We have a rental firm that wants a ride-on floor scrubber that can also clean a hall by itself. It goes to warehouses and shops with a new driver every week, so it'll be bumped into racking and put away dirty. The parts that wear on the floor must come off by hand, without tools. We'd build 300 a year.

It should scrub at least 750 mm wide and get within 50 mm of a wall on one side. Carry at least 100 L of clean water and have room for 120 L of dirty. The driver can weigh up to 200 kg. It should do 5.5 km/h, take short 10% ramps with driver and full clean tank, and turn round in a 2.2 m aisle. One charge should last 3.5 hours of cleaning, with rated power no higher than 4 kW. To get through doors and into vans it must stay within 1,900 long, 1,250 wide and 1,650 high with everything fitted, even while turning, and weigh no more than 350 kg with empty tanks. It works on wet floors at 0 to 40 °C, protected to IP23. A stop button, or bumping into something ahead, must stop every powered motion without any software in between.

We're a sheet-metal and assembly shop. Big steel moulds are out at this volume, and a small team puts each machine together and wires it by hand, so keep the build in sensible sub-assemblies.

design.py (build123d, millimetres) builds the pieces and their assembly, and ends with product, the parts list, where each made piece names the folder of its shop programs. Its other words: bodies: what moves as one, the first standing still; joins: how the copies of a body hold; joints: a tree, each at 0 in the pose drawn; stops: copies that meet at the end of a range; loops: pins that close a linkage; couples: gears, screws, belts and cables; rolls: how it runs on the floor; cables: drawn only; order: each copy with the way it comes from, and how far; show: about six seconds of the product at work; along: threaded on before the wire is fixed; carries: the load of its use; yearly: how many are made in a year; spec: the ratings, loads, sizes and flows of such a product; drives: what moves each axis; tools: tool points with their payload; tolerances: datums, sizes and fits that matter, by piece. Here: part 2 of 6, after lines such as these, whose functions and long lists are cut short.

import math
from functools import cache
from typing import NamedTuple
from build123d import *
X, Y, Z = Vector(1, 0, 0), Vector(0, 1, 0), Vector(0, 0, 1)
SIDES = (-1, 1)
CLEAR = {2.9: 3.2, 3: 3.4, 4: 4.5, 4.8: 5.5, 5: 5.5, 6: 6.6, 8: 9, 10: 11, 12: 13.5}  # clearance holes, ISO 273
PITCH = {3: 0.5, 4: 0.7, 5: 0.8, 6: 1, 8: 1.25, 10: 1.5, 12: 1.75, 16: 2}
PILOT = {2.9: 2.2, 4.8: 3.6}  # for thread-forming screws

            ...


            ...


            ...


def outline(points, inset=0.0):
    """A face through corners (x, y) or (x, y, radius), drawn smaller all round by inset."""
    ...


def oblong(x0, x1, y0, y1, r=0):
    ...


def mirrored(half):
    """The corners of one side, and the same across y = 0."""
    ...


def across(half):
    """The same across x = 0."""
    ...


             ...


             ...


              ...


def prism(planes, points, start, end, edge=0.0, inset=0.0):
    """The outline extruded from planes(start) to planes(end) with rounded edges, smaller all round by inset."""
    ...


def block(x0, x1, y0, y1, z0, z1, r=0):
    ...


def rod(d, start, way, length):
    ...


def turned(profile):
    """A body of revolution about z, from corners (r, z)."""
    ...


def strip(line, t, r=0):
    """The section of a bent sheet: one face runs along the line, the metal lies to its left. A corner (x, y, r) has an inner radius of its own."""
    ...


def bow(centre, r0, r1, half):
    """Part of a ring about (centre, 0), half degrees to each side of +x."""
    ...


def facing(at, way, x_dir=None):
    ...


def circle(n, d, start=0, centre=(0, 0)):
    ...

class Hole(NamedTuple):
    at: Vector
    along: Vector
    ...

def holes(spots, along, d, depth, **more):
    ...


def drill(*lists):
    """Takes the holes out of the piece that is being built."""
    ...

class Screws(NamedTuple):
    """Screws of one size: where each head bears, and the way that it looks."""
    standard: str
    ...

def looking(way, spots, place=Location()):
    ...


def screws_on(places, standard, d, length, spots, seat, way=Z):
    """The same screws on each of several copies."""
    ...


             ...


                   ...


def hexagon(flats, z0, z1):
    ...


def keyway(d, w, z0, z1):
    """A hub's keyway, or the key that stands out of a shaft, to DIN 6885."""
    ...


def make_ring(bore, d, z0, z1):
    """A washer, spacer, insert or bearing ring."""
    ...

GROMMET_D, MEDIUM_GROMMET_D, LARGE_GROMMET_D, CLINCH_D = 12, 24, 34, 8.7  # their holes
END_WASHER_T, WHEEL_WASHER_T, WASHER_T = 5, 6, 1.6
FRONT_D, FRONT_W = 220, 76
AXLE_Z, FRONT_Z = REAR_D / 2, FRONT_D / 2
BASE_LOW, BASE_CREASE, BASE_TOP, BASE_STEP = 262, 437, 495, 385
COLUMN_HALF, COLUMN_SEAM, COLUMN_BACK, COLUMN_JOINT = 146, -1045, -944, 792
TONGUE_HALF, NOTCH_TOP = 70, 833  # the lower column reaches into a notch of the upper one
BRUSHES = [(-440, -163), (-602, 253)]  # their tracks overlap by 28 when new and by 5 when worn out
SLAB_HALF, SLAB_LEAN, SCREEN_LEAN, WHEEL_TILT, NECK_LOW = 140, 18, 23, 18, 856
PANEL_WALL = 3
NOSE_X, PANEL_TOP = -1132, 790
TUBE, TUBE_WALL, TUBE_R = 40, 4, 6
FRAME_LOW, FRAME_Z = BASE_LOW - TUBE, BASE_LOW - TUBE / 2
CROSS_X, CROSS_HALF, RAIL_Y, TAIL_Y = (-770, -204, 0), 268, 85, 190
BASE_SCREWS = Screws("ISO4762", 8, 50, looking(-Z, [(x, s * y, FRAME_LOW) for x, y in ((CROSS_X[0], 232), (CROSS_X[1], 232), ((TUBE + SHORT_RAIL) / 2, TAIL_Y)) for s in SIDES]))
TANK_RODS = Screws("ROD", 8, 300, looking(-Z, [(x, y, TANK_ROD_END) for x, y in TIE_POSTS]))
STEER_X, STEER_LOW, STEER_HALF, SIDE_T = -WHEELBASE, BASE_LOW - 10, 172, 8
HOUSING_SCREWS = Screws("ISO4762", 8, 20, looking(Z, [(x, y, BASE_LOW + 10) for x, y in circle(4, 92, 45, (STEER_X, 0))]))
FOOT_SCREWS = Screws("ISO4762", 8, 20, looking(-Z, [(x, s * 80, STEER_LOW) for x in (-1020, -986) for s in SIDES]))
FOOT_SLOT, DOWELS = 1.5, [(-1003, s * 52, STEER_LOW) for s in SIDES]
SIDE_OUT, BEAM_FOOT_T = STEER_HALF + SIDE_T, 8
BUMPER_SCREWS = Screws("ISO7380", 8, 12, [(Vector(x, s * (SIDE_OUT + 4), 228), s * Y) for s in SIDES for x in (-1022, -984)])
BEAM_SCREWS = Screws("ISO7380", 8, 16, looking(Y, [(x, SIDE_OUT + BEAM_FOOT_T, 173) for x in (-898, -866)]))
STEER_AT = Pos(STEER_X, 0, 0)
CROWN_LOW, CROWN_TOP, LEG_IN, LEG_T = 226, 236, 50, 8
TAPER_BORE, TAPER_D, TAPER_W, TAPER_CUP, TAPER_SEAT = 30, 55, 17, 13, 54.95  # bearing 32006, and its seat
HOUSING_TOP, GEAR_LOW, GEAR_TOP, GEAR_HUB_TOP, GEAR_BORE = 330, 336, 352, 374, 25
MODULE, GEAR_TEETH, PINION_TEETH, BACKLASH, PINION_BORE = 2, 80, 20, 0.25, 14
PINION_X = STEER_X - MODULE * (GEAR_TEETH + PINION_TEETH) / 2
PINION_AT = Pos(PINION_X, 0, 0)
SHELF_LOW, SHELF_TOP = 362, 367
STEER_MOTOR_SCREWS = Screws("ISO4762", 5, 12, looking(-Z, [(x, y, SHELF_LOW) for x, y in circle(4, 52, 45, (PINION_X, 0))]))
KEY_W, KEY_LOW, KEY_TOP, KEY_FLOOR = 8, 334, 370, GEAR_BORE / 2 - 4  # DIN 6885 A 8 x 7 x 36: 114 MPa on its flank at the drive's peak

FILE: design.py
HOUSING_PROFILE = [(28, STEER_LOW), (32.5, STEER_LOW), (33, STEER_LOW + 0.5), (33, BASE_LOW), (55, BASE_LOW), (55, BASE_LOW + 10), (36, BASE_LOW + 10), (36, HOUSING_TOP - 3), (35, HOUSING_TOP - 2), (28, HOUSING_TOP - 2), (TAPER_SEAT / 2, HOUSING_TOP - 2.5),
                   (TAPER_SEAT / 2, HOUSING_TOP - TAPER_W), (24, HOUSING_TOP - TAPER_W), (24, BASE_LOW + TAPER_W), (TAPER_SEAT / 2, BASE_LOW + TAPER_W), (TAPER_SEAT / 2, STEER_LOW + 0.5)]
CONE_SPACER_PROFILE = oblong(15.25, 19, BASE_LOW + TAPER_W, HOUSING_TOP - TAPER_W)  # the gear's screw clamps through it; it is faced to suit, for 0.03 of end play
HOUSING_HOLES = HOUSING_SCREWS.within(STEER_AT).clear(10)


def make_bearing_housing():
    with BuildPart() as p:
        add(turned(HOUSING_PROFILE))
        drill(HOUSING_HOLES)
    return p.part


def make_taper_cup(): return turned([(22, 0), (TAPER_D / 2, 0), (TAPER_D / 2, TAPER_CUP), (25.5, TAPER_CUP)])
def make_taper_cone(): return turned([(TAPER_BORE / 2, 0), (21.98, 0), (25.48, TAPER_CUP), (19.5, TAPER_W - 1), (19.5, TAPER_W), (TAPER_BORE / 2, TAPER_W)])
def make_cone_spacer(): return turned(CONE_SPACER_PROFILE)
def make_shaft_seal(): return turned([(20.02, 0), (TAPER_D / 2, 0), (TAPER_D / 2, 7), (26, 7), (26, 1.5), (22, 1.5), (22, 5), (20.02, 5)])


def teeth(count):
    """An involute spur gear of 20 degrees, with a tooth on +x."""
    pitch_r = MODULE * count / 2
    base, tip, root = pitch_r * cos(20), pitch_r + MODULE, pitch_r - 1.25 * MODULE
    involute = lambda r: math.tan(a := math.acos(min(base / r, 1))) - a
    half = lambda r: math.degrees((math.pi * MODULE / 2 - BACKLASH) / (2 * pitch_r) + involute(pitch_r) - involute(r))
    at = lambda r, a: (r * cos(a), r * sin(a))
    start, edges = max(base, root), []
    for a in (k * 360 / count for k in range(count)):
        for s in SIDES:
            edges.append(Edge.make_three_point_arc(*(at(r, a + s * half(r)) for r in (start, (start + tip) / 2, tip))))
            if start > root:
                edges.append(Edge.make_line(at(root, a + s * half(start)), at(start, a + s * half(start))))
        edges.append(Edge.make_three_point_arc(*(at(tip, a + s * half(tip)) for s in (-1, 0, 1))))
        edges.append(Edge.make_three_point_arc(at(root, a + half(start)), at(root, a + 180 / count), at(root, a + 360 / count - half(start))))
    return Face(Wire(edges))


GEAR_PROFILE = [(GEAR_BORE / 2 + 0.5, HOUSING_TOP), (19, HOUSING_TOP), (19, GEAR_LOW), (MODULE * (GEAR_TEETH / 2 + 1), GEAR_LOW), (MODULE * (GEAR_TEETH / 2 + 1), GEAR_TOP),
                (22, GEAR_TOP), (22, GEAR_HUB_TOP - 1), (21, GEAR_HUB_TOP), (GEAR_BORE / 2, GEAR_HUB_TOP), (GEAR_BORE / 2, HOUSING_TOP + 0.5)]
PINION_PROFILE = [(PINION_BORE / 2, GEAR_LOW - 1), (MODULE * (PINION_TEETH / 2 + 1), GEAR_LOW - 1), (MODULE * (PINION_TEETH / 2 + 1), GEAR_TOP + 1), (PINION_BORE / 2 + 0.5, GEAR_TOP + 1), (PINION_BORE / 2, GEAR_TOP + 0.5)]


def gear(profile, count, bore, key):
    with BuildPart() as p:
        add(turned(profile))
        add(prism(flat, teeth(count), HOUSING_TOP - 1, GEAR_HUB_TOP + 1), mode=Mode.INTERSECT)
        add(keyway(bore, key, HOUSING_TOP - 1, GEAR_HUB_TOP + 1), mode=Mode.SUBTRACT)
    return p.part


def make_steering_gear(): return gear(GEAR_PROFILE, GEAR_TEETH, GEAR_BORE, KEY_W)
def make_steering_pinion(): return gear(PINION_PROFILE, PINION_TEETH, PINION_BORE, 5)


MOTOR_SHELF_HOLES = STEER_MOTOR_SCREWS.clear(SHELF_TOP - SHELF_LOW)
STEER_MOTOR_HOLES = STEER_MOTOR_SCREWS.within(PINION_AT).tapped(5, 9)


def make_steering_motor():
    t = SHELF_TOP
    with BuildPart() as p:
        add(turned([(9, t - 3), (20, t - 3), (20, t), (31, t), (31, t + 78), (29, t + 78), (29, t + 160), (24, t + 160), (24, t + 184), (0, t + 184), (0, t + 25), (9, t + 25)]))
        drill(STEER_MOTOR_HOLES)
    return p.part


def make_steering_motor_shaft():
    with BuildPart() as p:
        add(turned([(0, GEAR_LOW - 0.5), (PINION_BORE / 2, GEAR_LOW - 0.5), (PINION_BORE / 2, GEAR_TOP + 1), (8.95, GEAR_TOP + 1), (8.95, SHELF_TOP + 24.9), (0, SHELF_TOP + 24.9)]))
        add(keyway(PINION_BORE - 0.6, 5, GEAR_LOW + 1, GEAR_TOP - 1))
        drill(holes([(0, 0, GEAR_LOW - 0.5)], Z, 6, 12))
    return p.part


FRONT_AT = [facing((STEER_X, 0, FRONT_Z), s * Y, Z) for s in SIDES]  # the front axle, z outward
LEG_AT = [Pos(STEER_X, y, 0) for y in (-LEG_IN - LEG_T, LEG_IN)]
CAP_IN, CAP_OUT, FRONT_AXLE_D, FRONT_HUB = LEG_IN + LEG_T, LEG_IN + LEG_T + 8, 20, 32
CAP_SCREWS = Screws("ISO7380", 6, 16, [spot for at in FRONT_AT for spot in looking(Z, [(x, y, CAP_OUT) for x, y in circle(4, 60)], at)])
AXLE_SCREWS = Screws("ISO4762", 10, 20, [spot for at in FRONT_AT for spot in looking(Z, [(0, 0, CAP_OUT - 3)], at)])
LEG_HOLES = CAP_SCREWS.only(4, 5, 6, 7).within(LEG_AT[1]).tapped(CAP_OUT - CAP_IN, LEG_T)


def make_fork_crown():
    with BuildPart() as p:
        add(block(-58, 58, -CAP_IN - 6, CAP_IN + 6, CROWN_LOW, CROWN_TOP, 8))
        drill(holes([(0, 0, CROWN_LOW)], Z, 30.4, 10))
    return p.part


def make_fork_leg():
    with BuildPart() as p:
        add(prism(side, across([(54, CROWN_LOW), (38, FRONT_Z - 40, 38)]), 0, LEG_T))
        drill(holes([(0, 0, FRONT_Z)], Y, 28.3, LEG_T), LEG_HOLES)
    return p.part


AXLE_CAP_PROFILE = [(FRONT_AXLE_D / 2 + 0.5, FRONT_HUB), (13.5, FRONT_HUB), (14, FRONT_HUB + 0.5), (14, CAP_IN), (39, CAP_IN), (39, CAP_OUT - 1), (38, CAP_OUT), (19, CAP_OUT), (19, CAP_OUT - 3), (5.5, CAP_OUT - 3),
                    (5.5, CAP_IN - 2), (FRONT_AXLE_D / 2, CAP_IN - 2), (FRONT_AXLE_D / 2, FRONT_HUB + 0.5)]
AXLE_CAP_HOLES = CAP_SCREWS.only(0, 1, 2, 3).within(FRONT_AT[0]).clear(8) + holes([(x, y, CAP_OUT) for x, y in circle(4, 62, 45)], -Z, 5, 8)
AXLE_HALF = CAP_IN - 2.5
FRONT_AXLE_PROFILE = mirrored([(0, -AXLE_HALF), (FRONT_AXLE_D / 2 - 0.5, -AXLE_HALF), (FRONT_AXLE_D / 2 - 0.01, 0.5 - AXLE_HALF)])
FRONT_AXLE_HOLES = AXLE_SCREWS.within(FRONT_AT[1]).blind(CAP_OUT - 3 - AXLE_HALF, 15)


def make_axle_cap():
    with BuildPart() as p:
        add(turned(AXLE_CAP_PROFILE))
        drill(AXLE_CAP_HOLES)
    return p.part


def make_front_axle():
    with BuildPart() as p:
        add(turned(FRONT_AXLE_PROFILE))
        drill(FRONT_AXLE_HOLES)
    return p.part


BEARING_SPACER_PROFILE = oblong(10.25, 14, 14 - FRONT_HUB, FRONT_HUB - 14)


def make_bearing_spacer(): return turned(BEARING_SPACER_PROFILE)


def make_front_rim():
    """With seats N7 for two bearings 6204."""
    h, w = FRONT_HUB, FRONT_W / 2
    return turned(mirrored([(19, h - 14), (23.49, h - 14), (23.49, h), (31, h), (33, 5, 5), (86, 5, 5), (90, w - 1), (96, w - 1)]))


def make_front_tyre(): return turned([(96, -FRONT_W / 2), (FRONT_D / 2, -FRONT_W / 2, 6), (FRONT_D / 2, FRONT_W / 2, 6), (96, FRONT_W / 2)])


# ---------------------------------------------------------------- bumper, guard beam and the low sensors

BUMPER_TOP, BUMPER_T, EDGE_LOW = 252, 4, 222
BUMPER_LINE = [(-1200, 262), (-1232, 215, 90), (-1246, 0, 1200), (-1232, -215, 90), (-1200, -262)]  # the face that carries the safety edge


def make_bumper_plate():
    half = SIDE_OUT + BUMPER_T
    with BuildPart() as p:
        add(prism(front, strip([(half, 212), (half, BUMPER_TOP), (-half, BUMPER_TOP), (-half, 212)], BUMPER_T, 5), -1172, -968))
        add(prism(side, [(-1043, 243), (-1043, 260), (-900, 260), (-900, 243)], -200, 200), mode=Mode.SUBTRACT)
        add(prism(flat, [*BUMPER_LINE, (-1178, -262, 4), (-1178, 12 - half, 2), (-1172, 12 - half), (-1172, half - 12), (-1178, half - 12, 2), (-1178, 262, 4)], BUMPER_TOP - BUMPER_T, BUMPER_TOP))
        add(block(-1102, -1000, -120, 120, 240, 260, 20), mode=Mode.SUBTRACT)
        drill(BUMPER_SCREWS.clear(BUMPER_T))
    return p.part


def make_bumper_rail():
    with BuildPart() as p:
        add(prism(flat, strip([(x, y, *(k - BUMPER_T for k in r)) for x, y, *r in BUMPER_LINE], BUMPER_T), EDGE_LOW, BUMPER_TOP - BUMPER_T))
    return p.part


def make_safety_edge():
    with BuildPart() as p:
        add(prism(flat, strip(BUMPER_LINE[::-1], 20), EDGE_LOW, BUMPER_TOP + 1))
        fillet([e for e in p.edges().filter_by(Plane.XY) if e.length > 21 and outline(BUMPER_LINE).distance_to((e @ 0.5) - Z * (e @ 0.5).Z) > 10], 5)
    return p.part


BEAM_X, BEAM_REAR, BEAM_LOW, BEAM_TOP, BEAM_T = -930, -850, 88, 192, 4
BALL, BALL_HALF = (-884, 448), 47.5
BEAM_HOLES = holes([(*BALL, BEAM_TOP)], -Z, 12.1, BEAM_T) + holes([(*BALL, BEAM_LOW)], Z, 10.2, BEAM_T)


def make_guard_beam():
    """A channel that fends the deck's right corner off, with a ball roller between its flanges."""
    start = SIDE_OUT + BEAM_FOOT_T
    with BuildPart() as p:
        add(prism(side, strip([(BEAM_REAR, BEAM_TOP), (BEAM_X, BEAM_TOP), (BEAM_X, BEAM_LOW), (BEAM_REAR, BEAM_LOW)], BEAM_T, 5), start, 480))
        add(prism(flat, [(BEAM_X - 1, start - 1), (BEAM_REAR, start - 1), (BEAM_REAR, BALL[1] + 28, 28), (-912, BALL[1] + 28, 28), (-912, 396, 6), (BEAM_X - 1, 396)], 0, 300), mode=Mode.INTERSECT)
        drill(BEAM_HOLES)
    return p.part


def make_beam_foot():
    with BuildPart() as p:
        add(prism(side, oblong(BEAM_X - 4, BEAM_REAR + 4, BEAM_LOW - 4, BEAM_TOP + 4, 8), SIDE_OUT, SIDE_OUT + BEAM_FOOT_T))
        drill(BEAM_SCREWS.clear(BEAM_FOOT_T))
    return p.part


PAD_FRONT, PAD_TOP, STAY_PLATE_T = -882, FRAME_LOW - 10, 10  # a plate from the frame stays the beam against knocks
BEAM_STAY_SCREWS = Screws("ISO4762", 10, 25, looking(Z, [(-867, y, FRAME_LOW) for y in (254, 298)]))
BEAM_PAD_HOLES = BEAM_STAY_SCREWS.tapped(STAY_PLATE_T, PAD_TOP - BEAM_TOP)


def make_beam_stay():
    rear = CROSS_X[0] + TUBE / 2 - TUBE_R
    with BuildPart() as p:
        add(prism(flat, [(PAD_FRONT, SIDE_OUT), (rear, SIDE_OUT), (rear, 262, 6), (-822, 262, 12), (-850, 314, 10), (PAD_FRONT, 314, 10)], PAD_TOP, FRAME_LOW))
        drill(BEAM_STAY_SCREWS.clear(STAY_PLATE_T), BASE_SCREWS.only(1).holes(15, -STAY_PLATE_T, STAY_PLATE_T))
    return p.part


def make_beam_pad():
    with BuildPart() as p:
        add(block(PAD_FRONT, PAD_FRONT + 30, 238, 314, BEAM_TOP, PAD_TOP))
        drill(BEAM_PAD_HOLES)
    return p.part


def make_ball_roller():
    with BuildPart() as p:
        Sphere(53)
        add(block(-60, 60, -60, 60, -BALL_HALF, BALL_HALF), mode=Mode.INTERSECT)
        drill(holes([(0, 0, -48)], Z, 12.2, 96))
    return p.part


LOW_SONAR_Z, SONAR_PLATE_T = 229, 4
CORNER_SONAR = (-922, 214)
LOW_SONAR_AT = [facing((CORNER_SONAR[0], s * CORNER_SONAR[1], LOW_SONAR_Z), (-1, s, 0), (1, s, 0)) for s in SIDES] + [facing((CROSS_X[0], s * (CROSS_HALF + SONAR_PLATE_T), LOW_SONAR_Z), s * Y, X) for s in SIDES]
LOW_SONAR_SCREWS = Screws("ISO7380", 4, 8, [spot for at in LOW_SONAR_AT for spot in looking(Z, [(s * 36, 0, 4) for s in SIDES], at)])
SONAR_PLATE_HOLES = LOW_SONAR_SCREWS.only(0, 1).within(LOW_SONAR_AT[0]).tapped(4, SONAR_PLATE_T)
SONAR_FOOT = (CORNER_SONAR[1] - SIDE_OUT) / sin(45) - SONAR_PLATE_T  # the corner plates stand on the side plates


def make_sonar_plate():
    with BuildPart() as p:
        add(block(-SONAR_FOOT, SONAR_FOOT, -19, 19, -SONAR_PLATE_T, 0))
        drill(SONAR_PLATE_HOLES)
    return p.part


def make_low_sonar():
    with BuildPart() as p:
        add([block(-42, 42, -7, 7, 0, 4, 4), block(-31, 31, -15, 15, 0, 20, 6), *(rod(18, (s * 16, 0, 20), Z, 2) for s in SIDES)])
        add([rod(14, (s * 16, 0, 21), Z, 2) for s in SIDES], mode=Mode.SUBTRACT)
        drill(LOW_SONAR_SCREWS.only(0, 1).within(LOW_SONAR_AT[0]).clear(4))
    return p.part


# ---------------------------------------------------------------- the two lifts: parallel arms with an actuator on the diagonal

ARM, ARM_GAP, ARM_W, ARM_HALF, ARM_T, PIN_D = 160, 90, 30, 45, 8, 12  # the arms bear 2.8 kN from the side
BRACKET_BACK, BRACKET_IN, BRACKET_T = 40, ARM_HALF + 1.5, 5
BRACKET_OUT = BRACKET_IN + BRACKET_T
ARM_HEEL, ARM_TIP, ARM_R, EYE_W, EYE_SLOT = -28, ARM + 14, 8, 20, 12
ARM_BUSH_D, ARM_BUSH_L = 14, 12


class Lift(NamedTuple):
    x: float  # the fixed lower pin
    z: float
    way: int  # the arms point forward or rearward
    rise: float  # of the moving pins over the fixed ones, as drawn
    low: float
    high: float

    def fixed(self, upper=0): return Vector(self.x, 0, self.z + upper * ARM_GAP)
    def moving(self, upper=0): return self.fixed(upper) + Vector(self.way * math.sqrt(ARM ** 2 - self.rise ** 2), 0, self.rise)
    def reach(self, rise): return math.sqrt(ARM ** 2 - rise ** 2 + (ARM_GAP - rise) ** 2)  # the actuator from pin to pin
    def stroke(self): return [self.reach(rise) - self.reach(self.rise) for rise in (self.high, self.low)]
    def brackets(self): return [facing(self.fixed(), Z, self.way * X), facing(self.moving(), Z, -self.way * X)]
    def arms(self): return [Plane(origin=a, x_dir=b - a, z_dir=(b - a).cross(Y)).location for a, b in ((self.fixed(), self.moving()), (self.moving(1), self.fixed(1)))]
    def pins(self): return [self.fixed(), self.moving(), self.moving(1), self.fixed(1)]
    def along(self): return (self.moving() - self.fixed(1)).normalized()
    def actuator(self, at): return facing(at, self.along(), self.along().cross(Y) * -self.way)


DECK_RAISED, DECK_TOP, DECK_T, BRISTLE_WEAR, BLADE_FOLD, SQUEEGEE_FLOAT = 45, 155, 8, 20, 5, 12  # the squeegee can follow the floor so far down
SWING_X, SWING_BLOCK, SWING_RANGE = 50, 35, 16  # raised, the squeegee would meet a tyre at 18
CARRIER_LOW, CARRIER_TOP, ROLL_GAP, ROLL_DROP = 64, 70, 3, 22  # the carrier rocks on a pin below the bracket's lower one, until it has closed the gap
ROLL_RANGE = 3.3
DECK_LIFT = Lift(CROSS_X[1] - TUBE / 2 - BRACKET_BACK, DECK_TOP + BRACKET_BACK - 5, -1, 5, 5 - DECK_RAISED - BRISTLE_WEAR, 40)
SQUEEGEE_LIFT = Lift(SWING_X + SWING_BLOCK / 2 + BRACKET_BACK, CARRIER_TOP + ROLL_GAP + BRACKET_BACK + 38, 1, -38, -38 - BLADE_FOLD - SQUEEGEE_FLOAT, 37)
LIFTS = (DECK_LIFT, SQUEEGEE_LIFT)
BRACKET_AT = [at for lift in LIFTS for at in lift.brackets()]
ARM_AT = [at for lift in LIFTS for at in lift.arms()]
PIN_POINTS = [at for lift in LIFTS for at in lift.pins()]
PIN_AT = [facing(at + Y * BRACKET_OUT, Y) for at in PIN_POINTS]
CLIP_AT = [facing(at - Y * (BRACKET_OUT + 0.3), -Y, Z) for at in PIN_POINTS]
ARM_BUSH_AT = [facing(at + s * Y * ARM_HALF, s * Y) for at in PIN_POINTS for s in SIDES]
SPACER_AT = [facing(at + s * Y * (EYE_W / 2 + 0.3), s * Y) for at in PIN_POINTS[1::2] for s in SIDES]
BRACKET_HOLES = holes([(0, BRACKET_OUT, z) for z in (0, ARM_GAP)], -Y, PIN_D, 2 * BRACKET_OUT, reamed=True) + holes([(-BRACKET_BACK, 0, -ROLL_DROP)], X, PIN_D, BRACKET_T, reamed=True)
ARM_HOLES = holes([(x, ARM_HALF, 0) for x in (0, ARM)], -Y, ARM_BUSH_D, 2 * ARM_HALF, reamed=True)
PIN_END = -2 * BRACKET_OUT - 5
SPACER_L, SPACER_GRIP = ARM_HALF - ARM_T - EYE_W / 2 - 0.3, ARM_BUSH_D / 2 - 0.04  # each is pushed onto the inner end of a bush
SPACER_SEAT = SPACER_L + ARM_T - ARM_BUSH_L + 0.5
SPACER_PROFILE = [(6.1, 0), (9, 0), (9, SPACER_L), (SPACER_GRIP + 0.5, SPACER_L), (SPACER_GRIP, SPACER_L - 0.5), (SPACER_GRIP, SPACER_SEAT), (6.1, SPACER_SEAT)]


def make_lift_bracket():
    back = -BRACKET_BACK
    with BuildPart() as p:
        add(prism(flat, strip([(18, BRACKET_OUT), (back, BRACKET_OUT), (back, -BRACKET_OUT), (18, -BRACKET_OUT)], BRACKET_T, 5), back, ARM_GAP + 20))
        add(prism(side, [(back - 1, back), (18, back, 3), (18, ARM_GAP + 20, 16), (back - 1, ARM_GAP + 20)], -60, 60), mode=Mode.INTERSECT)
        drill(BRACKET_HOLES)
    return p.part


def make_lift_arm():
    """A stirrup of flat bar."""
    with BuildPart() as p:
        add(prism(flat, strip([(ARM_TIP, ARM_HALF), (ARM_HEEL, ARM_HALF), (ARM_HEEL, -ARM_HALF), (ARM_TIP, -ARM_HALF)], ARM_T, ARM_R), -ARM_W / 2, ARM_W / 2))
        drill(ARM_HOLES)
    return p.part


def make_lift_spacer(): return turned(SPACER_PROFILE)


def make_lift_pin():
    r, groove = PIN_D / 2 - 0.03, PIN_END + 4.75
    return turned([(0, 4), (8.5, 4), (9, 3.5), (9, 0), (r, 0), (r, groove), (4.5, groove), (4.5, groove - 1.2), (r, groove - 1.2), (r, PIN_END + 1), (r - 1, PIN_END), (0, PIN_END)])


def make_e_clip():
    with BuildPart() as p:
        add(make_ring(9, 18.5, 0, 1.1))
        add(prism(flat, mirrored([(0, 3.8), (3, 3.8), (10, 5.5)]), 0, 1.1), mode=Mode.SUBTRACT)
    return p.part


def make_actuator():
    """The rear eye is the origin, the rod runs along z, the motor lies at -x."""
    with BuildPart() as p:
        add([rod(24, (0, -EYE_W / 2, 0), Y, EYE_W), block(-12, 12, -EYE_W / 2, EYE_W / 2, 0, 16), block(-62, 18, -21, 21, 16, 46, 17), rod(32, (0, 0, 46), Z, 90), rod(38, (-42, 0, 46), Z, 66)])
        drill(holes([(0, -EYE_W / 2, 0)], Y, PIN_D + 0.1, EYE_W), holes([(0, 0, 136)], -Z, 20, 110))
    return p.part


def make_actuator_rod():
    """The rod only pulls. Its eye is a slot: let down, deck and squeegee lie on the floor by their own weight and can ride up by 25."""
    r = PIN_D / 2 + 0.05
    with BuildPart() as p:
        add([prism(side, oblong(-12, 12, -12 - EYE_SLOT, 12, 12), -EYE_W / 2, EYE_W / 2), rod(19.9, (0, 0, -EYE_SLOT), -Z, 126 - EYE_SLOT)])
        add(prism(side, oblong(-r, r, -r - EYE_SLOT, r, r), -EYE_W, EYE_W), mode=Mode.SUBTRACT)
    return p.part


LUG_LOW = FRAME_LOW - 20
SWING_LOW, SWING_TOP = LUG_LOW - 98.3, LUG_LOW - 1.7
LUG_HOLES = holes([(SWING_X, 0, LUG_LOW)], Z, 16, FRAME_LOW - LUG_LOW, tap=FRAME_LOW - LUG_LOW, pitch=PITCH[16])
SWING_HOLES = holes([(SWING_X, 0, SWING_TOP)], -Z, 23, SWING_TOP - SWING_LOW, reamed=True)
SWING_BUSH_AT = [facing((SWING_X, 0, SWING_LOW), -Z), facing((SWING_X, 0, SWING_TOP), Z)]


def make_swing_lug():
    """Its flanks stop the squeegee's swing."""
    flank = lambda y: SWING_X + SWING_BLOCK / 2 / cos(SWING_RANGE) - y * tan(SWING_RANGE)
    with BuildPart() as p:
        add(prism(flat, mirrored([(-TUBE / 2 + 6, 38, 4), (flank(38), 38, 4), (flank(9), 9)]), LUG_LOW, FRAME_LOW))
        drill(LUG_HOLES)
    return p.part


def make_swing_block():
    half = SWING_BLOCK / 2
    with BuildPart() as p:
        add(block(SWING_X - half, SWING_X + half, -half, half, SWING_LOW, SWING_TOP))
        drill(SWING_HOLES)
    return p.part


# ---------------------------------------------------------------- scrub deck

DECK_LOW, SKIRT_LOW, SKIRT_TOP = DECK_TOP - DECK_T, 82, DECK_TOP + 3
BRUSH_D, BRISTLE_D, BRUSH_LOW, BRUSH_RIM, BRUSH_TOP = 406, 444, 82, 96, 104
BRUSH_AT = [Pos(x, y, 0) for x, y in BRUSHES]
SKIRTS = [(x + s * 28, y + s * 7) for s, (x, y) in zip(SIDES, BRUSHES)]
SKIRT_AT = [Pos(x, y, 0) * Rot(0, 0, a) for (x, y), a in zip(SKIRTS, (180, 0))]  # y outward
SKIRT_HALF, SKIRT_HEEL, SKIRT_TOE, SKIRT_IN, SKIRT_OUT, SKIRT_R, SKIRT_FLIP = 207, 186, 242, 95, 236, 115, 30  # one leg flares from heel to toe
SKIRT_LINE = [(SKIRT_HALF, SKIRT_IN), (SKIRT_HALF, SKIRT_OUT, SKIRT_R), (-SKIRT_HEEL, SKIRT_OUT, SKIRT_R), (-SKIRT_TOE, SKIRT_IN)]
SKIRT_FLARE = math.degrees(math.atan2(SKIRT_OUT - SKIRT_IN, SKIRT_TOE - SKIRT_HEEL))
FLIP_Y, FLIP_Z, EAR_X, EAR_T, DECK_EAR_T = 70, 176, 118, 5, 10
DECK_SKEW, APRON_R, APRON_END, APRON_L = 17.5, 232, 22, 462  # the front skirt runs past both brushes and curls round the right one
APRON_AT = BRUSH_AT[1] * Rot(0, 0, DECK_SKEW)
BRUSH_SCREWS = Screws("ISO4762", 8, 20, [spot for at in BRUSH_AT for spot in looking(Z, [(x, y, DECK_TOP + 10) for x, y in circle(4, 134, 45)], at)])
NOZZLES = [(x - 86, y) for x, y in BRUSHES]  # over the brushes' gutters
RELEASE_AT = [at * Pos(-172, s * 66, DECK_TOP) for s, at in zip(SIDES, BRUSH_AT)]  # pins that push on the discs' rims and prise them off their magnets
RELEASE_GAP, RELEASE_STROKE, RELEASE_D, RELEASE_HEAD, RELEASE_BARREL = 8, 24, 16, 3, 30
DECK_HOLES = BRUSH_SCREWS.tapped(10, DECK_T) + holes([(x, y, DECK_TOP) for x, y in NOZZLES], -Z, 12, DECK_T, tap=DECK_T, pitch=1.25) + holes([at.position for at in RELEASE_AT], -Z, RELEASE_D, DECK_T, tap=DECK_T, pitch=1.5)
SKIRT_T, STRIP_Z, STRIP_TOP, STRIP_T = 2, 102, 110, 6  # the bristles stand in tufts


def apron(inset, t):
    """A band that follows the front skirt, so far behind its outer face."""
    r, turn = APRON_R - inset, APRON_END + DECK_SKEW
    return strip([(-r * cos(turn) + 2 * sin(turn), r * sin(turn) + 2 * cos(turn)), (-r, r * tan(turn / 2), r - t), (-r, -APRON_L)], t)


def skirt_band(inset, t):
    line = strip([(x, y, *(k - inset for k in r)) for x, y, *r in SKIRT_LINE], inset)[:3:-1] if inset else SKIRT_LINE
    return strip([(x, y, SKIRT_R - inset - t) for x, y, *r in line], t)


APRON_SCREWS = Screws("THUMB", 5, 8, looking(-X, [(-APRON_R, y, STRIP_Z) for y in range(20 - APRON_L, 0, 108)], APRON_AT))
SKIRT_BENDS = [(SKIRT_HALF - SKIRT_R, (8, 48)), (-SKIRT_HEEL + SKIRT_R * tan(SKIRT_FLARE / 2), (124, 154))]  # their centres, and the screws' angles; on the straight side between them the heads would stand out towards the wall
SKIRT_SPOTS = [(Vector(x, SKIRT_OUT - SKIRT_R, STRIP_Z) + way * SKIRT_R, way) for x, angles in SKIRT_BENDS for a in angles for way in [Vector(cos(a), sin(a), 0)]]
SKIRT_SCREWS = Screws("THUMB", 5, 8, [spot for at in SKIRT_AT for point, way in SKIRT_SPOTS for spot in looking(way, [point], at)])
APRON_FIXING, SKIRT_FIXING = APRON_SCREWS.within(APRON_AT), SKIRT_SCREWS._replace(spots=SKIRT_SPOTS)
DECK_EAR_AT = [at * Pos(x, 0, 0) for at in SKIRT_AT for x in (-EAR_X, EAR_X - DECK_EAR_T)]
SKIRT_EAR_AT = [at * Pos(x, 0, 0) for at in SKIRT_AT for x in (-EAR_X - EAR_T - 0.5, EAR_X + 0.5)]
FLIP_SCREW_AT = [at * facing((s * EAR_X, FLIP_Y, FLIP_Z), s * X) for at in SKIRT_AT for s in SIDES]
DECK_EAR_HOLES = holes([(0, FLIP_Y, FLIP_Z)], X, 6, DECK_EAR_T, tap=DECK_EAR_T, pitch=PITCH[6])
SKIRT_EAR_HOLES = holes([(0, FLIP_Y, FLIP_Z)], X, 8.2, EAR_T)
HANDLE_AT, HANDLE_D = [at * Pos(-42, 143, SKIRT_TOP) for at in SKIRT_AT], 14
GUARD_ROLLER = (102, 207)
GUARD_ROLLER_AT = SKIRT_AT[0] * Pos(*GUARD_ROLLER, SKIRT_TOP)


def make_deck_plate():
    (ax, ay), (bx, by), (cx, cy) = *SKIRTS, BRUSHES[1]
    edge, tongue = SKIRT_IN - 3, SKIRT_IN + 25
    corner = lambda y: (cx - (APRON_R + 3) / cos(DECK_SKEW) - (y - cy) * tan(DECK_SKEW), y)
    with BuildPart() as p:
        add(prism(flat, [(*corner(ay - edge), 3), (ax - 186, ay - edge, 4), (ax - 186, ay - tongue, 8), (ax + 186, ay - tongue, 8), (ax + 186, ay - edge, 4), (ax + SKIRT_TOE, ay - edge, 4), (ax + SKIRT_TOE, -80, 20), (bx + SKIRT_HALF, -62, 20),
                         (bx + SKIRT_HALF, by + edge, 4), (bx + 186, by + edge, 4), (bx + 186, by + tongue, 8), (bx - 186, by + tongue, 8), (bx - 186, by + edge, 4), (bx - SKIRT_TOE - 2, by + edge, 3), (*corner(cy + 10), 200)], DECK_LOW, DECK_TOP))
        drill(holes([(x, y, DECK_TOP) for x, y in BRUSHES], -Z, 56.5, DECK_T), DECK_HOLES)
        drill(holes([(at.X, at.Y, DECK_TOP) for at, way in BASE_SCREWS.only(1).spots + TANK_RODS.only(0, 1).spots], -Z, 22, DECK_T))  # a driver reaches the tanks' fixings through these
    return p.part


def make_front_skirt():
    with BuildPart() as p:
        add(prism(flat, apron(0, SKIRT_T), SKIRT_LOW, DECK_LOW))
        drill(APRON_FIXING.clear(SKIRT_T))
    return p.part


def make_skirt_wall():
    with BuildPart() as p:
        add(prism(flat, skirt_band(0, SKIRT_T), SKIRT_LOW, DECK_TOP))
        drill(SKIRT_FIXING.clear(SKIRT_T))
    return p.part


def make_skirt_top():
    with BuildPart() as p:
        add(prism(flat, SKIRT_LINE, DECK_TOP, SKIRT_TOP))
        drill(holes([(s * GUARD_ROLLER[0], GUARD_ROLLER[1], SKIRT_TOP) for s in SIDES], -Z, 8.2, 3))  # either takes a roller
    return p.part


def make_skirt_handle(): return make_ring(0, HANDLE_D, 0, 56)


def strip_brush(band, face, fixing):
    """Tufts under an aluminium back, along the inside of a skirt."""
    with BuildPart() as p:
        add(prism(flat, band, DECK_RAISED, STRIP_TOP))
        gaps = []
        for edge in outline(band).edges():
            if edge.length > 20 and outline(face).distance_to(edge @ 0.5) < 0.01:
                gaps += [facing(edge @ t, Z, edge % t) * block(-0.5, 0.5, -8, 8, 0, SKIRT_LOW) for n in [round(edge.length / 9)] for k in range(n) for t in [(k + 0.5) / n]]
        add(gaps, mode=Mode.SUBTRACT)
        drill(fixing.tapped(SKIRT_T, STRIP_T))
    return p.part


def make_front_strip_brush(): return strip_brush(apron(SKIRT_T, STRIP_T), apron(0, SKIRT_T), APRON_FIXING)
def make_side_strip_brush(): return strip_brush(skirt_band(SKIRT_T, STRIP_T), skirt_band(0, SKIRT_T), SKIRT_FIXING)


def make_deck_ear():
    with BuildPart() as p:
        add(prism(front, [(FLIP_Y - 22, DECK_TOP), (FLIP_Y + 16, DECK_TOP), (FLIP_Y + 16, FLIP_Z + 14, 6), (FLIP_Y - 22, FLIP_Z + 14, 6)], 0, DECK_EAR_T))
        drill(DECK_EAR_HOLES)
    return p.part

def make_skirt_ear():
    """Its tail meets the deck when the skirt is flipped up."""
    tail = 30
    drop = (FLIP_Z - DECK_TOP - tail * sin(SKIRT_FLIP)) / cos(SKIRT_FLIP)
    with BuildPart() as p:
        add(prism(front, [(SKIRT_IN + 3, SKIRT_TOP), (SKIRT_IN + 45, SKIRT_TOP), (SKIRT_IN + 45, SKIRT_TOP + 6), (FLIP_Y + 14, FLIP_Z + 12, 10), (FLIP_Y - tail, FLIP_Z + 12, 5), (FLIP_Y - tail, FLIP_Z - drop), (FLIP_Y, FLIP_Z - 12, 10), (SKIRT_IN + 3, FLIP_Z - 12, 2)], 0, EAR_T))
        drill(SKIRT_EAR_HOLES)
    return p.part


@cache
def make_roller(d, bore, high):
    with BuildPart() as p:
        add(turned([(bore / 2 + 0.1, 0.2), (10, 0.2), (12, 2), (d / 2, 2, 3), (d / 2, high - 0.2, 3), (d / 2 - 7, high - 0.2), (d / 2 - 8, high - 2), (12, high - 2), (10, high - 0.2), (bore / 2 + 0.1, high - 0.2)]))
        add([Rot(0, 0, a) * prism(flat, bow(0, 15, d / 2 - 11, 23), high - 10, high) for a in range(0, 360, 60)], mode=Mode.SUBTRACT)  # between its webs
    return p.part


BRUSH_SHAFT_D, HUB_TOP, HUB_FLANGE = 25, 146, 116
HUB_SCREWS = Screws("ISO4762", 10, 25, looking(-Z, [(x, y, BRUSH_TOP - END_WASHER_T) for x, y in BRUSHES]))
HUB_PROFILE = [(BRUSH_SHAFT_D / 2, BRUSH_TOP), (54, BRUSH_TOP), (55, BRUSH_TOP + 1), (55, HUB_FLANGE), (24, HUB_FLANGE), (24, HUB_TOP - 1), (23, HUB_TOP), (BRUSH_SHAFT_D / 2 + 0.5, HUB_TOP), (BRUSH_SHAFT_D / 2, HUB_TOP - 0.5)]
LUGS, MAGNETS, LUG_SOCKET = circle(3, 84, 60), circle(3, 82), 11.5  # the sockets let the disc tilt off; under torque it centres itself
MAGNET_D, MAGNET_T, MAGNET_SEAT = 20, 5, 20.25
HUB_HOLES = holes([(x, y, BRUSH_TOP) for x, y in LUGS], Z, 10, HUB_FLANGE - BRUSH_TOP, reamed=True)
LUG_AT = [at * Pos(x, y, HUB_FLANGE - 24) for at in BRUSH_AT for x, y in LUGS]
MAGNET_AT = [at * Pos(x, y, BRUSH_TOP) for at in BRUSH_AT for x, y in MAGNETS]


def make_brush_motor():
    t = DECK_TOP
    with BuildPart() as p:
        add(turned([(17, t - 5), (28, t - 5), (28, t), (75, t), (75, t + 10), (52, t + 10), (52, t + 62), (49, t + 62), (49, t + 170), (43, t + 178), (0, t + 178), (0, t + 40), (17, t + 40)]))
        drill(BRUSH_SCREWS.only(0, 1, 2, 3).within(BRUSH_AT[0]).clear(10))
    return p.part


def make_brush_shaft():
    with BuildPart() as p:
        add(turned([(0, BRUSH_TOP + 1), (BRUSH_SHAFT_D / 2, BRUSH_TOP + 1), (BRUSH_SHAFT_D / 2, HUB_TOP), (16.95, HUB_TOP), (16.95, DECK_TOP + 39.9), (0, DECK_TOP + 39.9)]))
        add(keyway(BRUSH_SHAFT_D - 0.6, 8, BRUSH_TOP + 4, HUB_TOP - 4))
        drill(holes([(0, 0, BRUSH_TOP + 1)], Z, 10, 22))
    return p.part


def make_brush_hub():
    with BuildPart() as p:
        add(turned(HUB_PROFILE))
        add(keyway(BRUSH_SHAFT_D, 8, BRUSH_TOP, HUB_TOP), mode=Mode.SUBTRACT)
        add([rod(MAGNET_SEAT, (x, y, BRUSH_TOP), Z, MAGNET_T) for x, y in MAGNETS], mode=Mode.SUBTRACT)
        drill(HUB_HOLES)
    return p.part


def make_disc_brush():
    """A 406 block with sockets for the lugs and a gutter that takes water to the bristles."""
    with BuildPart() as p:
        add(turned([(25, BRUSH_LOW), (105, BRUSH_LOW), (100, DECK_RAISED), (BRISTLE_D / 2, DECK_RAISED), (BRUSH_D / 2 - 2, BRUSH_LOW), (BRUSH_D / 2, BRUSH_LOW), (BRUSH_D / 2, BRUSH_RIM), (170, BRUSH_RIM), (110, BRUSH_TOP), (100, BRUSH_TOP), (96, BRUSH_TOP - 10),
                    (68, BRUSH_TOP - 10), (62, BRUSH_TOP), (56, BRUSH_TOP), (56, BRUSH_TOP - 3), (25, BRUSH_TOP - 3)]))
        drill(holes([(x, y, BRUSH_TOP) for x, y in LUGS], -Z, LUG_SOCKET, 14), holes([(x, y, BRUSH_TOP) for x, y in circle(8, 166)], -Z, 14, 22))
    return p.part


def make_brush_plate():
    with BuildPart() as p:
        add(make_ring(50, 112, BRUSH_TOP - 3, BRUSH_TOP))
        drill(holes([(x, y, BRUSH_TOP) for x, y in LUGS], -Z, LUG_SOCKET, 3))
    return p.part


def make_release_sleeve():
    with BuildPart() as p:
        add([hexagon(19, 0, RELEASE_HEAD), rod(RELEASE_D, (0, 0, 0), -Z, 10), rod(RELEASE_D - 2, (0, 0, 0), -Z, RELEASE_BARREL)])
        drill(holes([(0, 0, RELEASE_HEAD)], -Z, 8.1, RELEASE_HEAD + RELEASE_BARREL))
    return p.part


def make_release_pin():
    tip, collar, knob = BRUSH_RIM + RELEASE_GAP - DECK_TOP, -RELEASE_BARREL, RELEASE_HEAD + RELEASE_STROKE
    return turned([(0, tip), (4, tip), (4, collar - 3), (5.5, collar - 3), (5.5, collar), (4, collar), (4, knob), (14, knob, 2), (14, knob + 8, 4), (0, knob + 8)])


def make_nozzle():
    with BuildPart() as p:
        add([rod(12, (0, 0, 0), -Z, 10), hexagon(17, 0, 6), rod(12, (0, 0, 6), Z, 18)])
        drill(holes([(0, 0, -10)], Z, 7, 34))
    return p.part


# ---------------------------------------------------------------- squeegee

RIB_LOW, RIB_TOP, RIB_T, STRAP_T, BLADE_SCREW_Z = 20, 52, 5, 1.5, 36
SQUEEGEE_T = CARRIER_LOW - RIB_TOP
REAR_C, REAR_R, REAR_SPAN, REAR_BLADE_T = -480, 852, 39.2, 4  # centre, the radius that the blade lies on, half its angle, its thickness
FRONT_C, FRONT_R, FRONT_SPAN, FRONT_BLADE_T = -693, 1014, 31.5, 3
PORT_X, PORT_D, PORT_WALL, PORT_TOP = 346, 40, 2, 108
KNOBS, CASTOR_FEET, END_ROLLERS = [(337, s * 133) for s in SIDES], [(275, s * 357) for s in SIDES], [(196, s * 505) for s in SIDES]
radial = lambda c, r, angles, s: [(Vector(c + r * cos(a), r * sin(a), BLADE_SCREW_Z), Vector(cos(a), sin(a), 0) * s) for a in angles]
REAR_BLADE_SCREWS = Screws("THUMB", 5, 12, radial(REAR_C, REAR_R + REAR_BLADE_T + STRAP_T, range(-35, 36, 14), 1))
FRONT_BLADE_SCREWS = Screws("THUMB", 5, 10, radial(FRONT_C, FRONT_R - FRONT_BLADE_T - STRAP_T, range(-25, 26, 10), -1))
REAR_RIB_HOLES = REAR_BLADE_SCREWS.tapped(REAR_BLADE_T + STRAP_T, RIB_T)
FRONT_RIB_HOLES = FRONT_BLADE_SCREWS.tapped(FRONT_BLADE_T + STRAP_T, RIB_T)
SQUEEGEE_HOLES = holes([(x, y, CARRIER_LOW) for x, y in KNOBS + CASTOR_FEET], -Z, 8, SQUEEGEE_T, tap=SQUEEGEE_T, pitch=PITCH[8]) + holes([(x, y, CARRIER_LOW) for x, y in END_ROLLERS], -Z, 6, SQUEEGEE_T, tap=SQUEEGEE_T, pitch=PITCH[6])
CASTOR_ARM_T, CASTOR_REACH, CASTOR_SEAT, CASTOR_TRAIL, CASTOR_D, CASTOR_CLEAR = 4, 98, 80, 22, 45, BLADE_FOLD  # the castors land as the blades fold; a nut under each arm sets their height
CASTOR_ARM_AT = [Pos(x, y, 0) for x, y in CASTOR_FEET]
CASTOR_AT = [at * Pos(CASTOR_REACH, 0, 0) for at in CASTOR_ARM_AT]
CASTOR_WHEEL_AT = [at * facing((CASTOR_TRAIL, 0, CASTOR_CLEAR + CASTOR_D / 2), Y) for at in CASTOR_AT]


def make_squeegee_top():
    arcs = [Edge.make_three_point_arc(*((c + r * cos(a), r * sin(a)) for a in (-span, 0, span))) for c, r, span in ((REAR_C, REAR_R + 6, REAR_SPAN), (FRONT_C, FRONT_R - 5, FRONT_SPAN))]
    with BuildPart() as p:
        add(prism(flat, Face(Wire([*arcs, *(Edge.make_line(arcs[0] @ k, arcs[1] @ k) for k in (0, 1))])), RIB_TOP, CARRIER_LOW))
        drill(holes([(PORT_X, 0, CARRIER_LOW)], -Z, PORT_D - 2 * PORT_WALL, SQUEEGEE_T), SQUEEGEE_HOLES)
    return p.part


def curved_strip(centre, r, t, span, low, hole_list):
    with BuildPart() as p:
        add(prism(flat, bow(centre, r, r + t, span), low, RIB_TOP))
        drill(hole_list)
    return p.part


def make_rear_rib(): return curved_strip(REAR_C, REAR_R - RIB_T, RIB_T, REAR_SPAN, RIB_LOW, REAR_RIB_HOLES)
def make_front_rib(): return curved_strip(FRONT_C, FRONT_R, RIB_T, FRONT_SPAN, RIB_LOW, FRONT_RIB_HOLES)
def make_rear_blade(): return curved_strip(REAR_C, REAR_R, REAR_BLADE_T, REAR_SPAN, 0, REAR_BLADE_SCREWS.clear(REAR_BLADE_T, STRAP_T))
def make_rear_strap(): return curved_strip(REAR_C, REAR_R + REAR_BLADE_T, STRAP_T, REAR_SPAN, RIB_LOW, REAR_BLADE_SCREWS.clear(STRAP_T))
def make_front_strap(): return curved_strip(FRONT_C, FRONT_R - FRONT_BLADE_T - STRAP_T, STRAP_T, FRONT_SPAN, RIB_LOW, FRONT_BLADE_SCREWS.clear(STRAP_T))


def make_front_blade():
    """Notches let the water into the suction channel."""
    with BuildPart() as p:
        add(curved_strip(FRONT_C, FRONT_R - FRONT_BLADE_T, FRONT_BLADE_T, FRONT_SPAN, 0, FRONT_BLADE_SCREWS.clear(FRONT_BLADE_T, STRAP_T)))
        add([Pos(FRONT_C, 0, 0) * Rot(0, 0, a) * block(FRONT_R - 10, FRONT_R + 10, -3, 3, -1, 10) for a in range(-12, 13, 6)], mode=Mode.SUBTRACT)
    return p.part


def make_suction_stub(): return turned(oblong(PORT_D / 2 - PORT_WALL, PORT_D / 2, 0, PORT_TOP - CARRIER_LOW))


def make_carrier_plate():
    """The knobs sit in open slots, so that a knock pulls the squeegee off."""
    x, y = KNOBS[1]
    with BuildPart() as p:
        add(prism(flat, mirrored([(238, 62, 10), (312, y + 26, 12), (358, y + 26, 8), (358, y + 4.5, 2), (x - 4.5, y + 4.5, 4.4), (x - 4.5, y - 4.5, 4.4), (358, y - 4.5, 2), (358, 60, 10), (320, 30, 10)]), CARRIER_LOW, CARRIER_TOP))
    return p.part


ROLL_AT, ROLL_LUG_T = facing(SQUEEGEE_LIFT.moving() + Vector(BRACKET_BACK - BRACKET_T - 0.5, 0, -ROLL_DROP), X, Y), 10  # the face that the pin's shoulder seats on
ROLL_LUG_HOLES, ROLL_EYE_HOLES = holes([(0, 0, 0)], -Z, 10, ROLL_LUG_T, tap=ROLL_LUG_T, pitch=PITCH[10]), holes([(0, 0, 0)], -Z, PIN_D, ROLL_LUG_T, reamed=True)


def roll_cheek(hole_list):
    foot = CARRIER_TOP - ROLL_AT.position.Z
    with BuildPart() as p:
        add(prism(flat, across([(24, foot), (12, 13, 10)]), -ROLL_LUG_T, 0))
        drill(hole_list)
    return p.part


def make_roll_lug(): return roll_cheek(ROLL_LUG_HOLES)
def make_roll_eye(): return roll_cheek(ROLL_EYE_HOLES)


def make_castor_arm():
    with BuildPart() as p:
        add(prism(side, strip([(-16, CARRIER_LOW), (34, CARRIER_LOW), (62, CASTOR_SEAT), (CASTOR_REACH + 16, CASTOR_SEAT)], CASTOR_ARM_T, 5), -16, 16))
        add(block(-16, CASTOR_REACH + 16, -16, 16, 0, 100, 8), mode=Mode.INTERSECT)
        drill(holes([(0, 0, CARRIER_LOW), (CASTOR_REACH, 0, CASTOR_SEAT)], Z, CLEAR[8], CASTOR_ARM_T))
    return p.part


def make_castor_stem():
    s = CASTOR_SEAT
    with BuildPart() as p:
        add([rod(8, (0, 0, s - 11), Z, 35), hexagon(14, s - 14, s - 11), rod(10, (0, 0, s - 24.2), Z, 10.2), rod(15, (0, 0, s - 26), Z, 1.8)])
    return p.part


def make_castor_fork():
    z = CASTOR_CLEAR + CASTOR_D / 2
    with BuildPart() as p:
        add([make_ring(10.1, 34, CASTOR_SEAT - 24.1, CASTOR_SEAT - 14.1), rod(6, (CASTOR_TRAIL, -13, z), Y, 26)])
        add([prism(side, [(-10, CASTOR_SEAT - 22), (10, CASTOR_SEAT - 22), (CASTOR_TRAIL + 12, z - 8, 6), (CASTOR_TRAIL - 12, z - 8, 6)], s * 10, s * 12) for s in SIDES])
    return p.part


def make_castor_wheel(): return turned([(3.05, -9.7), (CASTOR_D / 2, -9, 4), (CASTOR_D / 2, 9, 4), (3.05, 9.7)])


# ---------------------------------------------------------------- column frame and what it carries

WEB_X, WEB_T, FRAME_HALF, FRAME_BACK, FOOT_TOP = -1040, 3, 103, -972, BASE_LOW + 10
WEB_IN, CAP_LOW = WEB_X + WEB_T, NECK_LOW - 5
WEB = facing((WEB_IN, 0, 0), X, Y)  # the web's inner face: x across the machine, y up
NECK_SCREWS = Screws("ISO4762", 8, 25, looking(-Z, [(x, s * y, CAP_LOW) for x, y in ((-984, 82), (-966, 44)) for s in SIDES]))
SLAB_SCREWS = Screws("ISO7380", 8, 20, looking(-Z, [(-1054, s * 44, NOTCH_TOP - WEB_T) for s in SIDES]))
NECK_WAY, NOSE_WAY, COLUMN_WAY = (-980, 0), 564, (-1005, FRAME_HALF, BASE_TOP + 15)
COMPUTER_Z, BOARD_Z, BOARD_W, BOARD_H, BOARD_R, BOARD_T, BOARD_LIFT = 625, 736, 100, 84, 3, 1.6, 10
SOCKETS = {"safety": (-38, 4), "feedback": (-38, 15.5), "valve": (-24, 1), **{name: (x, y) for y, row in (  # the board's sockets
    (-34, {"deck": -32, "squeegee": -16, "computer": -1, "trunk": 17.5, "supply": 36}),
    (-23, {"left sonars": -40, "headlight": -28, "nose sensors": -16, "level": -4.5, "controllers": 10, "pedal": 26, "right sonars": 41}),
    (35, {"left lamp": -30, "speaker": -18, "buttons": 16, "right lamp": 30})) for name, x in row.items()}}
COMPUTER_AT, BOARD_AT, SCANNER_AT = WEB * Pos(0, COMPUTER_Z, 0), WEB * Pos(0, BOARD_Z, BOARD_LIFT), facing((WEB_X, 0, 288), -X, -Y)
BOARD_CORNERS = corners(BOARD_W / 2 - 5, BOARD_H / 2 - 5)
COMPUTER_SCREWS = screws_on([COMPUTER_AT], "ISO7380", 5, 8, corners(60, 36), -WEB_T, -Z)
SCANNER_SCREWS = screws_on([SCANNER_AT], "ISO7380", 4, 8, pair(16), -WEB_T, -Z)
BOARD_SCREWS = screws_on([BOARD_AT], "ISO7380", 3, 6, BOARD_CORNERS, BOARD_T)
POST_X, POST_D = -1104 + PANEL_WALL, 20
POSTS = [(s * 84, z) for z in (520, 660) for s in SIDES]
POST_SCREWS = screws_on([WEB], "TAPPING", 4.8, 16, POSTS, 0)
PILLAR = COLUMN_BACK - PANEL_WALL - WEB_IN
BACK_SCREWS = screws_on([WEB], "ISO7380", 5, 10, [(s * 61, z) for z in (550, 750) for s in SIDES], PILLAR + PANEL_WALL)
UNIT_FOOT, UNIT_SPAN = 4, 36  # the small electrical units stand on two feet
RELAY_AT = WEB * Pos(-68, 440, 0) * Rot(0, 0, 90)
RELAY_SCREWS = screws_on([RELAY_AT], "ISO7380", 4, 8, pair(UNIT_SPAN), UNIT_FOOT)
COLUMN_FRAME_HOLES = BOARD_SCREWS.tapped(BOARD_T + BOARD_LIFT, WEB_T) + RELAY_SCREWS.tapped(UNIT_FOOT, WEB_T)
PILLAR_NUT_AT = [facing((WEB_X, at.Y, at.Z), -X) for at, way in BACK_SCREWS.spots]
FOOT_HOLES = FOOT_SCREWS.tapped(10, FOOT_TOP - BASE_LOW) + holes([(x, y, BASE_LOW) for x, y, z in DOWELS], Z, 6, FOOT_TOP - BASE_LOW, reamed=True)
CAP_PLAN = mirrored([(-1008, FRAME_HALF, 3), (FRAME_BACK - 2, FRAME_HALF, 6), (-953, 74, 6)])
COMPUTER_HOLES = COMPUTER_SCREWS.within(COMPUTER_AT).tapped(WEB_T, 7)
SCANNER_HOLES = SCANNER_SCREWS.within(SCANNER_AT).tapped(WEB_T, 7)
POST_HOLES = holes([(0, 0, 0)], Z, PILOT[4.8], 18, blind=True)


def make_column_frame():
    """A channel; its web ends in a flange under the upper column's slab."""
    with BuildPart() as p:
        add(prism(flat, strip([(FRAME_BACK, FRAME_HALF), (WEB_X, FRAME_HALF), (WEB_X, -FRAME_HALF), (FRAME_BACK, -FRAME_HALF)], WEB_T, 3), FOOT_TOP, CAP_LOW))
        add(prism(side, [(-1050, 780), (-1022, 780, 4), (-1004, CAP_LOW + 1), (-1050, CAP_LOW + 1)], -120, 120), mode=Mode.SUBTRACT)
        add(prism(side, strip([(WEB_IN, 780), (WEB_IN, NOTCH_TOP), (-1072, NOTCH_TOP)], WEB_T, 3), -62, 62))
        drill(SLAB_SCREWS.clear(WEB_T), COMPUTER_SCREWS.clear(WEB_T), SCANNER_SCREWS.clear(WEB_T), POST_SCREWS.clear(WEB_T), BACK_SCREWS.clear(WEB_T, PILLAR + PANEL_WALL), holes([(WEB_X, 0, NOSE_WAY)], X, MEDIUM_GROMMET_D, WEB_T),
              holes([COLUMN_WAY], -Y, GROMMET_D, WEB_T), COLUMN_FRAME_HOLES)
    return p.part


def make_column_foot():
    with BuildPart() as p:
        add(block(WEB_X, FRAME_BACK + 6, -FRAME_HALF - 6, FRAME_HALF + 6, BASE_LOW, FOOT_TOP, 4))
        drill(FOOT_HOLES, holes([(PINION_X, 0, BASE_LOW)], Z, 48, FOOT_TOP - BASE_LOW))  # the pinion and its screw go in through the large one
    return p.part


def make_motor_shelf():
    half = FRAME_HALF - WEB_T
    with BuildPart() as p:
        add(prism(flat, mirrored([(WEB_IN, half, 5), (FRAME_BACK - 6, half), (FRAME_BACK + 10, 30, 20)]), SHELF_LOW, SHELF_TOP))
        drill(holes([(PINION_X, 0, SHELF_LOW)], Z, 40.3, 5), MOTOR_SHELF_HOLES)
    return p.part


def make_column_cap():
    with BuildPart() as p:
        add(prism(flat, CAP_PLAN, CAP_LOW, NECK_LOW))
        drill(NECK_SCREWS.clear(5), holes([(*NECK_WAY, CAP_LOW)], Z, LARGE_GROMMET_D, 5))
    return p.part


def make_computer():
    with BuildPart() as p:
        add([block(-72, 72, -48, 48, 0, 34, 4), *(block(x - 1.5, x + 1.5, -46, 46, 34, 48) for x in range(-66, 67, 11))])
        drill(COMPUTER_HOLES)
    return p.part


def make_control_board():
    with BuildPart() as p:
        add(block(-BOARD_W / 2, BOARD_W / 2, -BOARD_H / 2, BOARD_H / 2, 0, BOARD_T, BOARD_R))
        drill(holes([(x, y, 0) for x, y in BOARD_CORNERS], Z, 3.2, BOARD_T))
    return p.part


def make_scanner():
    """The 2D lidar hangs head down, and looks out between nose and bumper."""
    with BuildPart() as p:
        add([block(-26, 26, -18, 18, 0, 52, 4), rod(44, (0, -18, 28), -Y, 26)])
        drill(SCANNER_HOLES)
    return p.part


def make_panel_post():
    with BuildPart() as p:
        add(rod(POST_D, (0, 0, 0), Z, WEB_X - POST_X))
        drill(POST_HOLES)
    return p.part


# ---------------------------------------------------------------- lower column: panels and lamps

NOSE_LOW, BACK_LOW = 266, BASE_TOP + 4
NOSE_SONAR_AT = [facing((NOSE_X, s * y, 420), -X) for s in SIDES for y in (60, 94)]
HEADLIGHT_LOW, HEADLIGHT_TOP, HEADLIGHT_HALF = 308, 350, 77
HEADLIGHT_OPENING = oblong(-HEADLIGHT_HALF, HEADLIGHT_HALF, HEADLIGHT_LOW, HEADLIGHT_TOP, 4)
INFRARED_AT = facing((NOSE_X + 14, 0, 462), (-22, 0, 28), -Y)
NOSE_HOLES = ([Hole(at.position, X, 16, PANEL_WALL) for at in NOSE_SONAR_AT] + [Hole(INFRARED_AT.position, -INFRARED_AT.z_axis.direction, 14, PANEL_WALL)]
              + holes([at + 2 * X for at, way in SLAB_SCREWS.spots], -Z, 22, PANEL_WALL + 2))
VENTS = [(x, z) for k, x in enumerate((-1030, -1016, -1002)) for z in range(570 + k % 2 * 10, 741 - k % 2 * 10, 20)]
PEDAL_WAY = (-1016, COLUMN_WAY[2])
BACK_HOLES = (BACK_SCREWS.clear(PANEL_WALL) + [Hole(Vector(x, s * COLUMN_HALF, z), -s * Y, 5, 18) for s in SIDES for x, z in VENTS]
              + [Hole(Vector(PEDAL_WAY[0], COLUMN_HALF, PEDAL_WAY[1]), -Y, 8, 14)])
LAMP_Y, LAMP_Z, LAMP_D, POD_D, POD_FRONT, POD_BACK, COLLAR_TOP = 180, 801, 50, 78, COLUMN_SEAM + 2, -975, NECK_LOW - 2
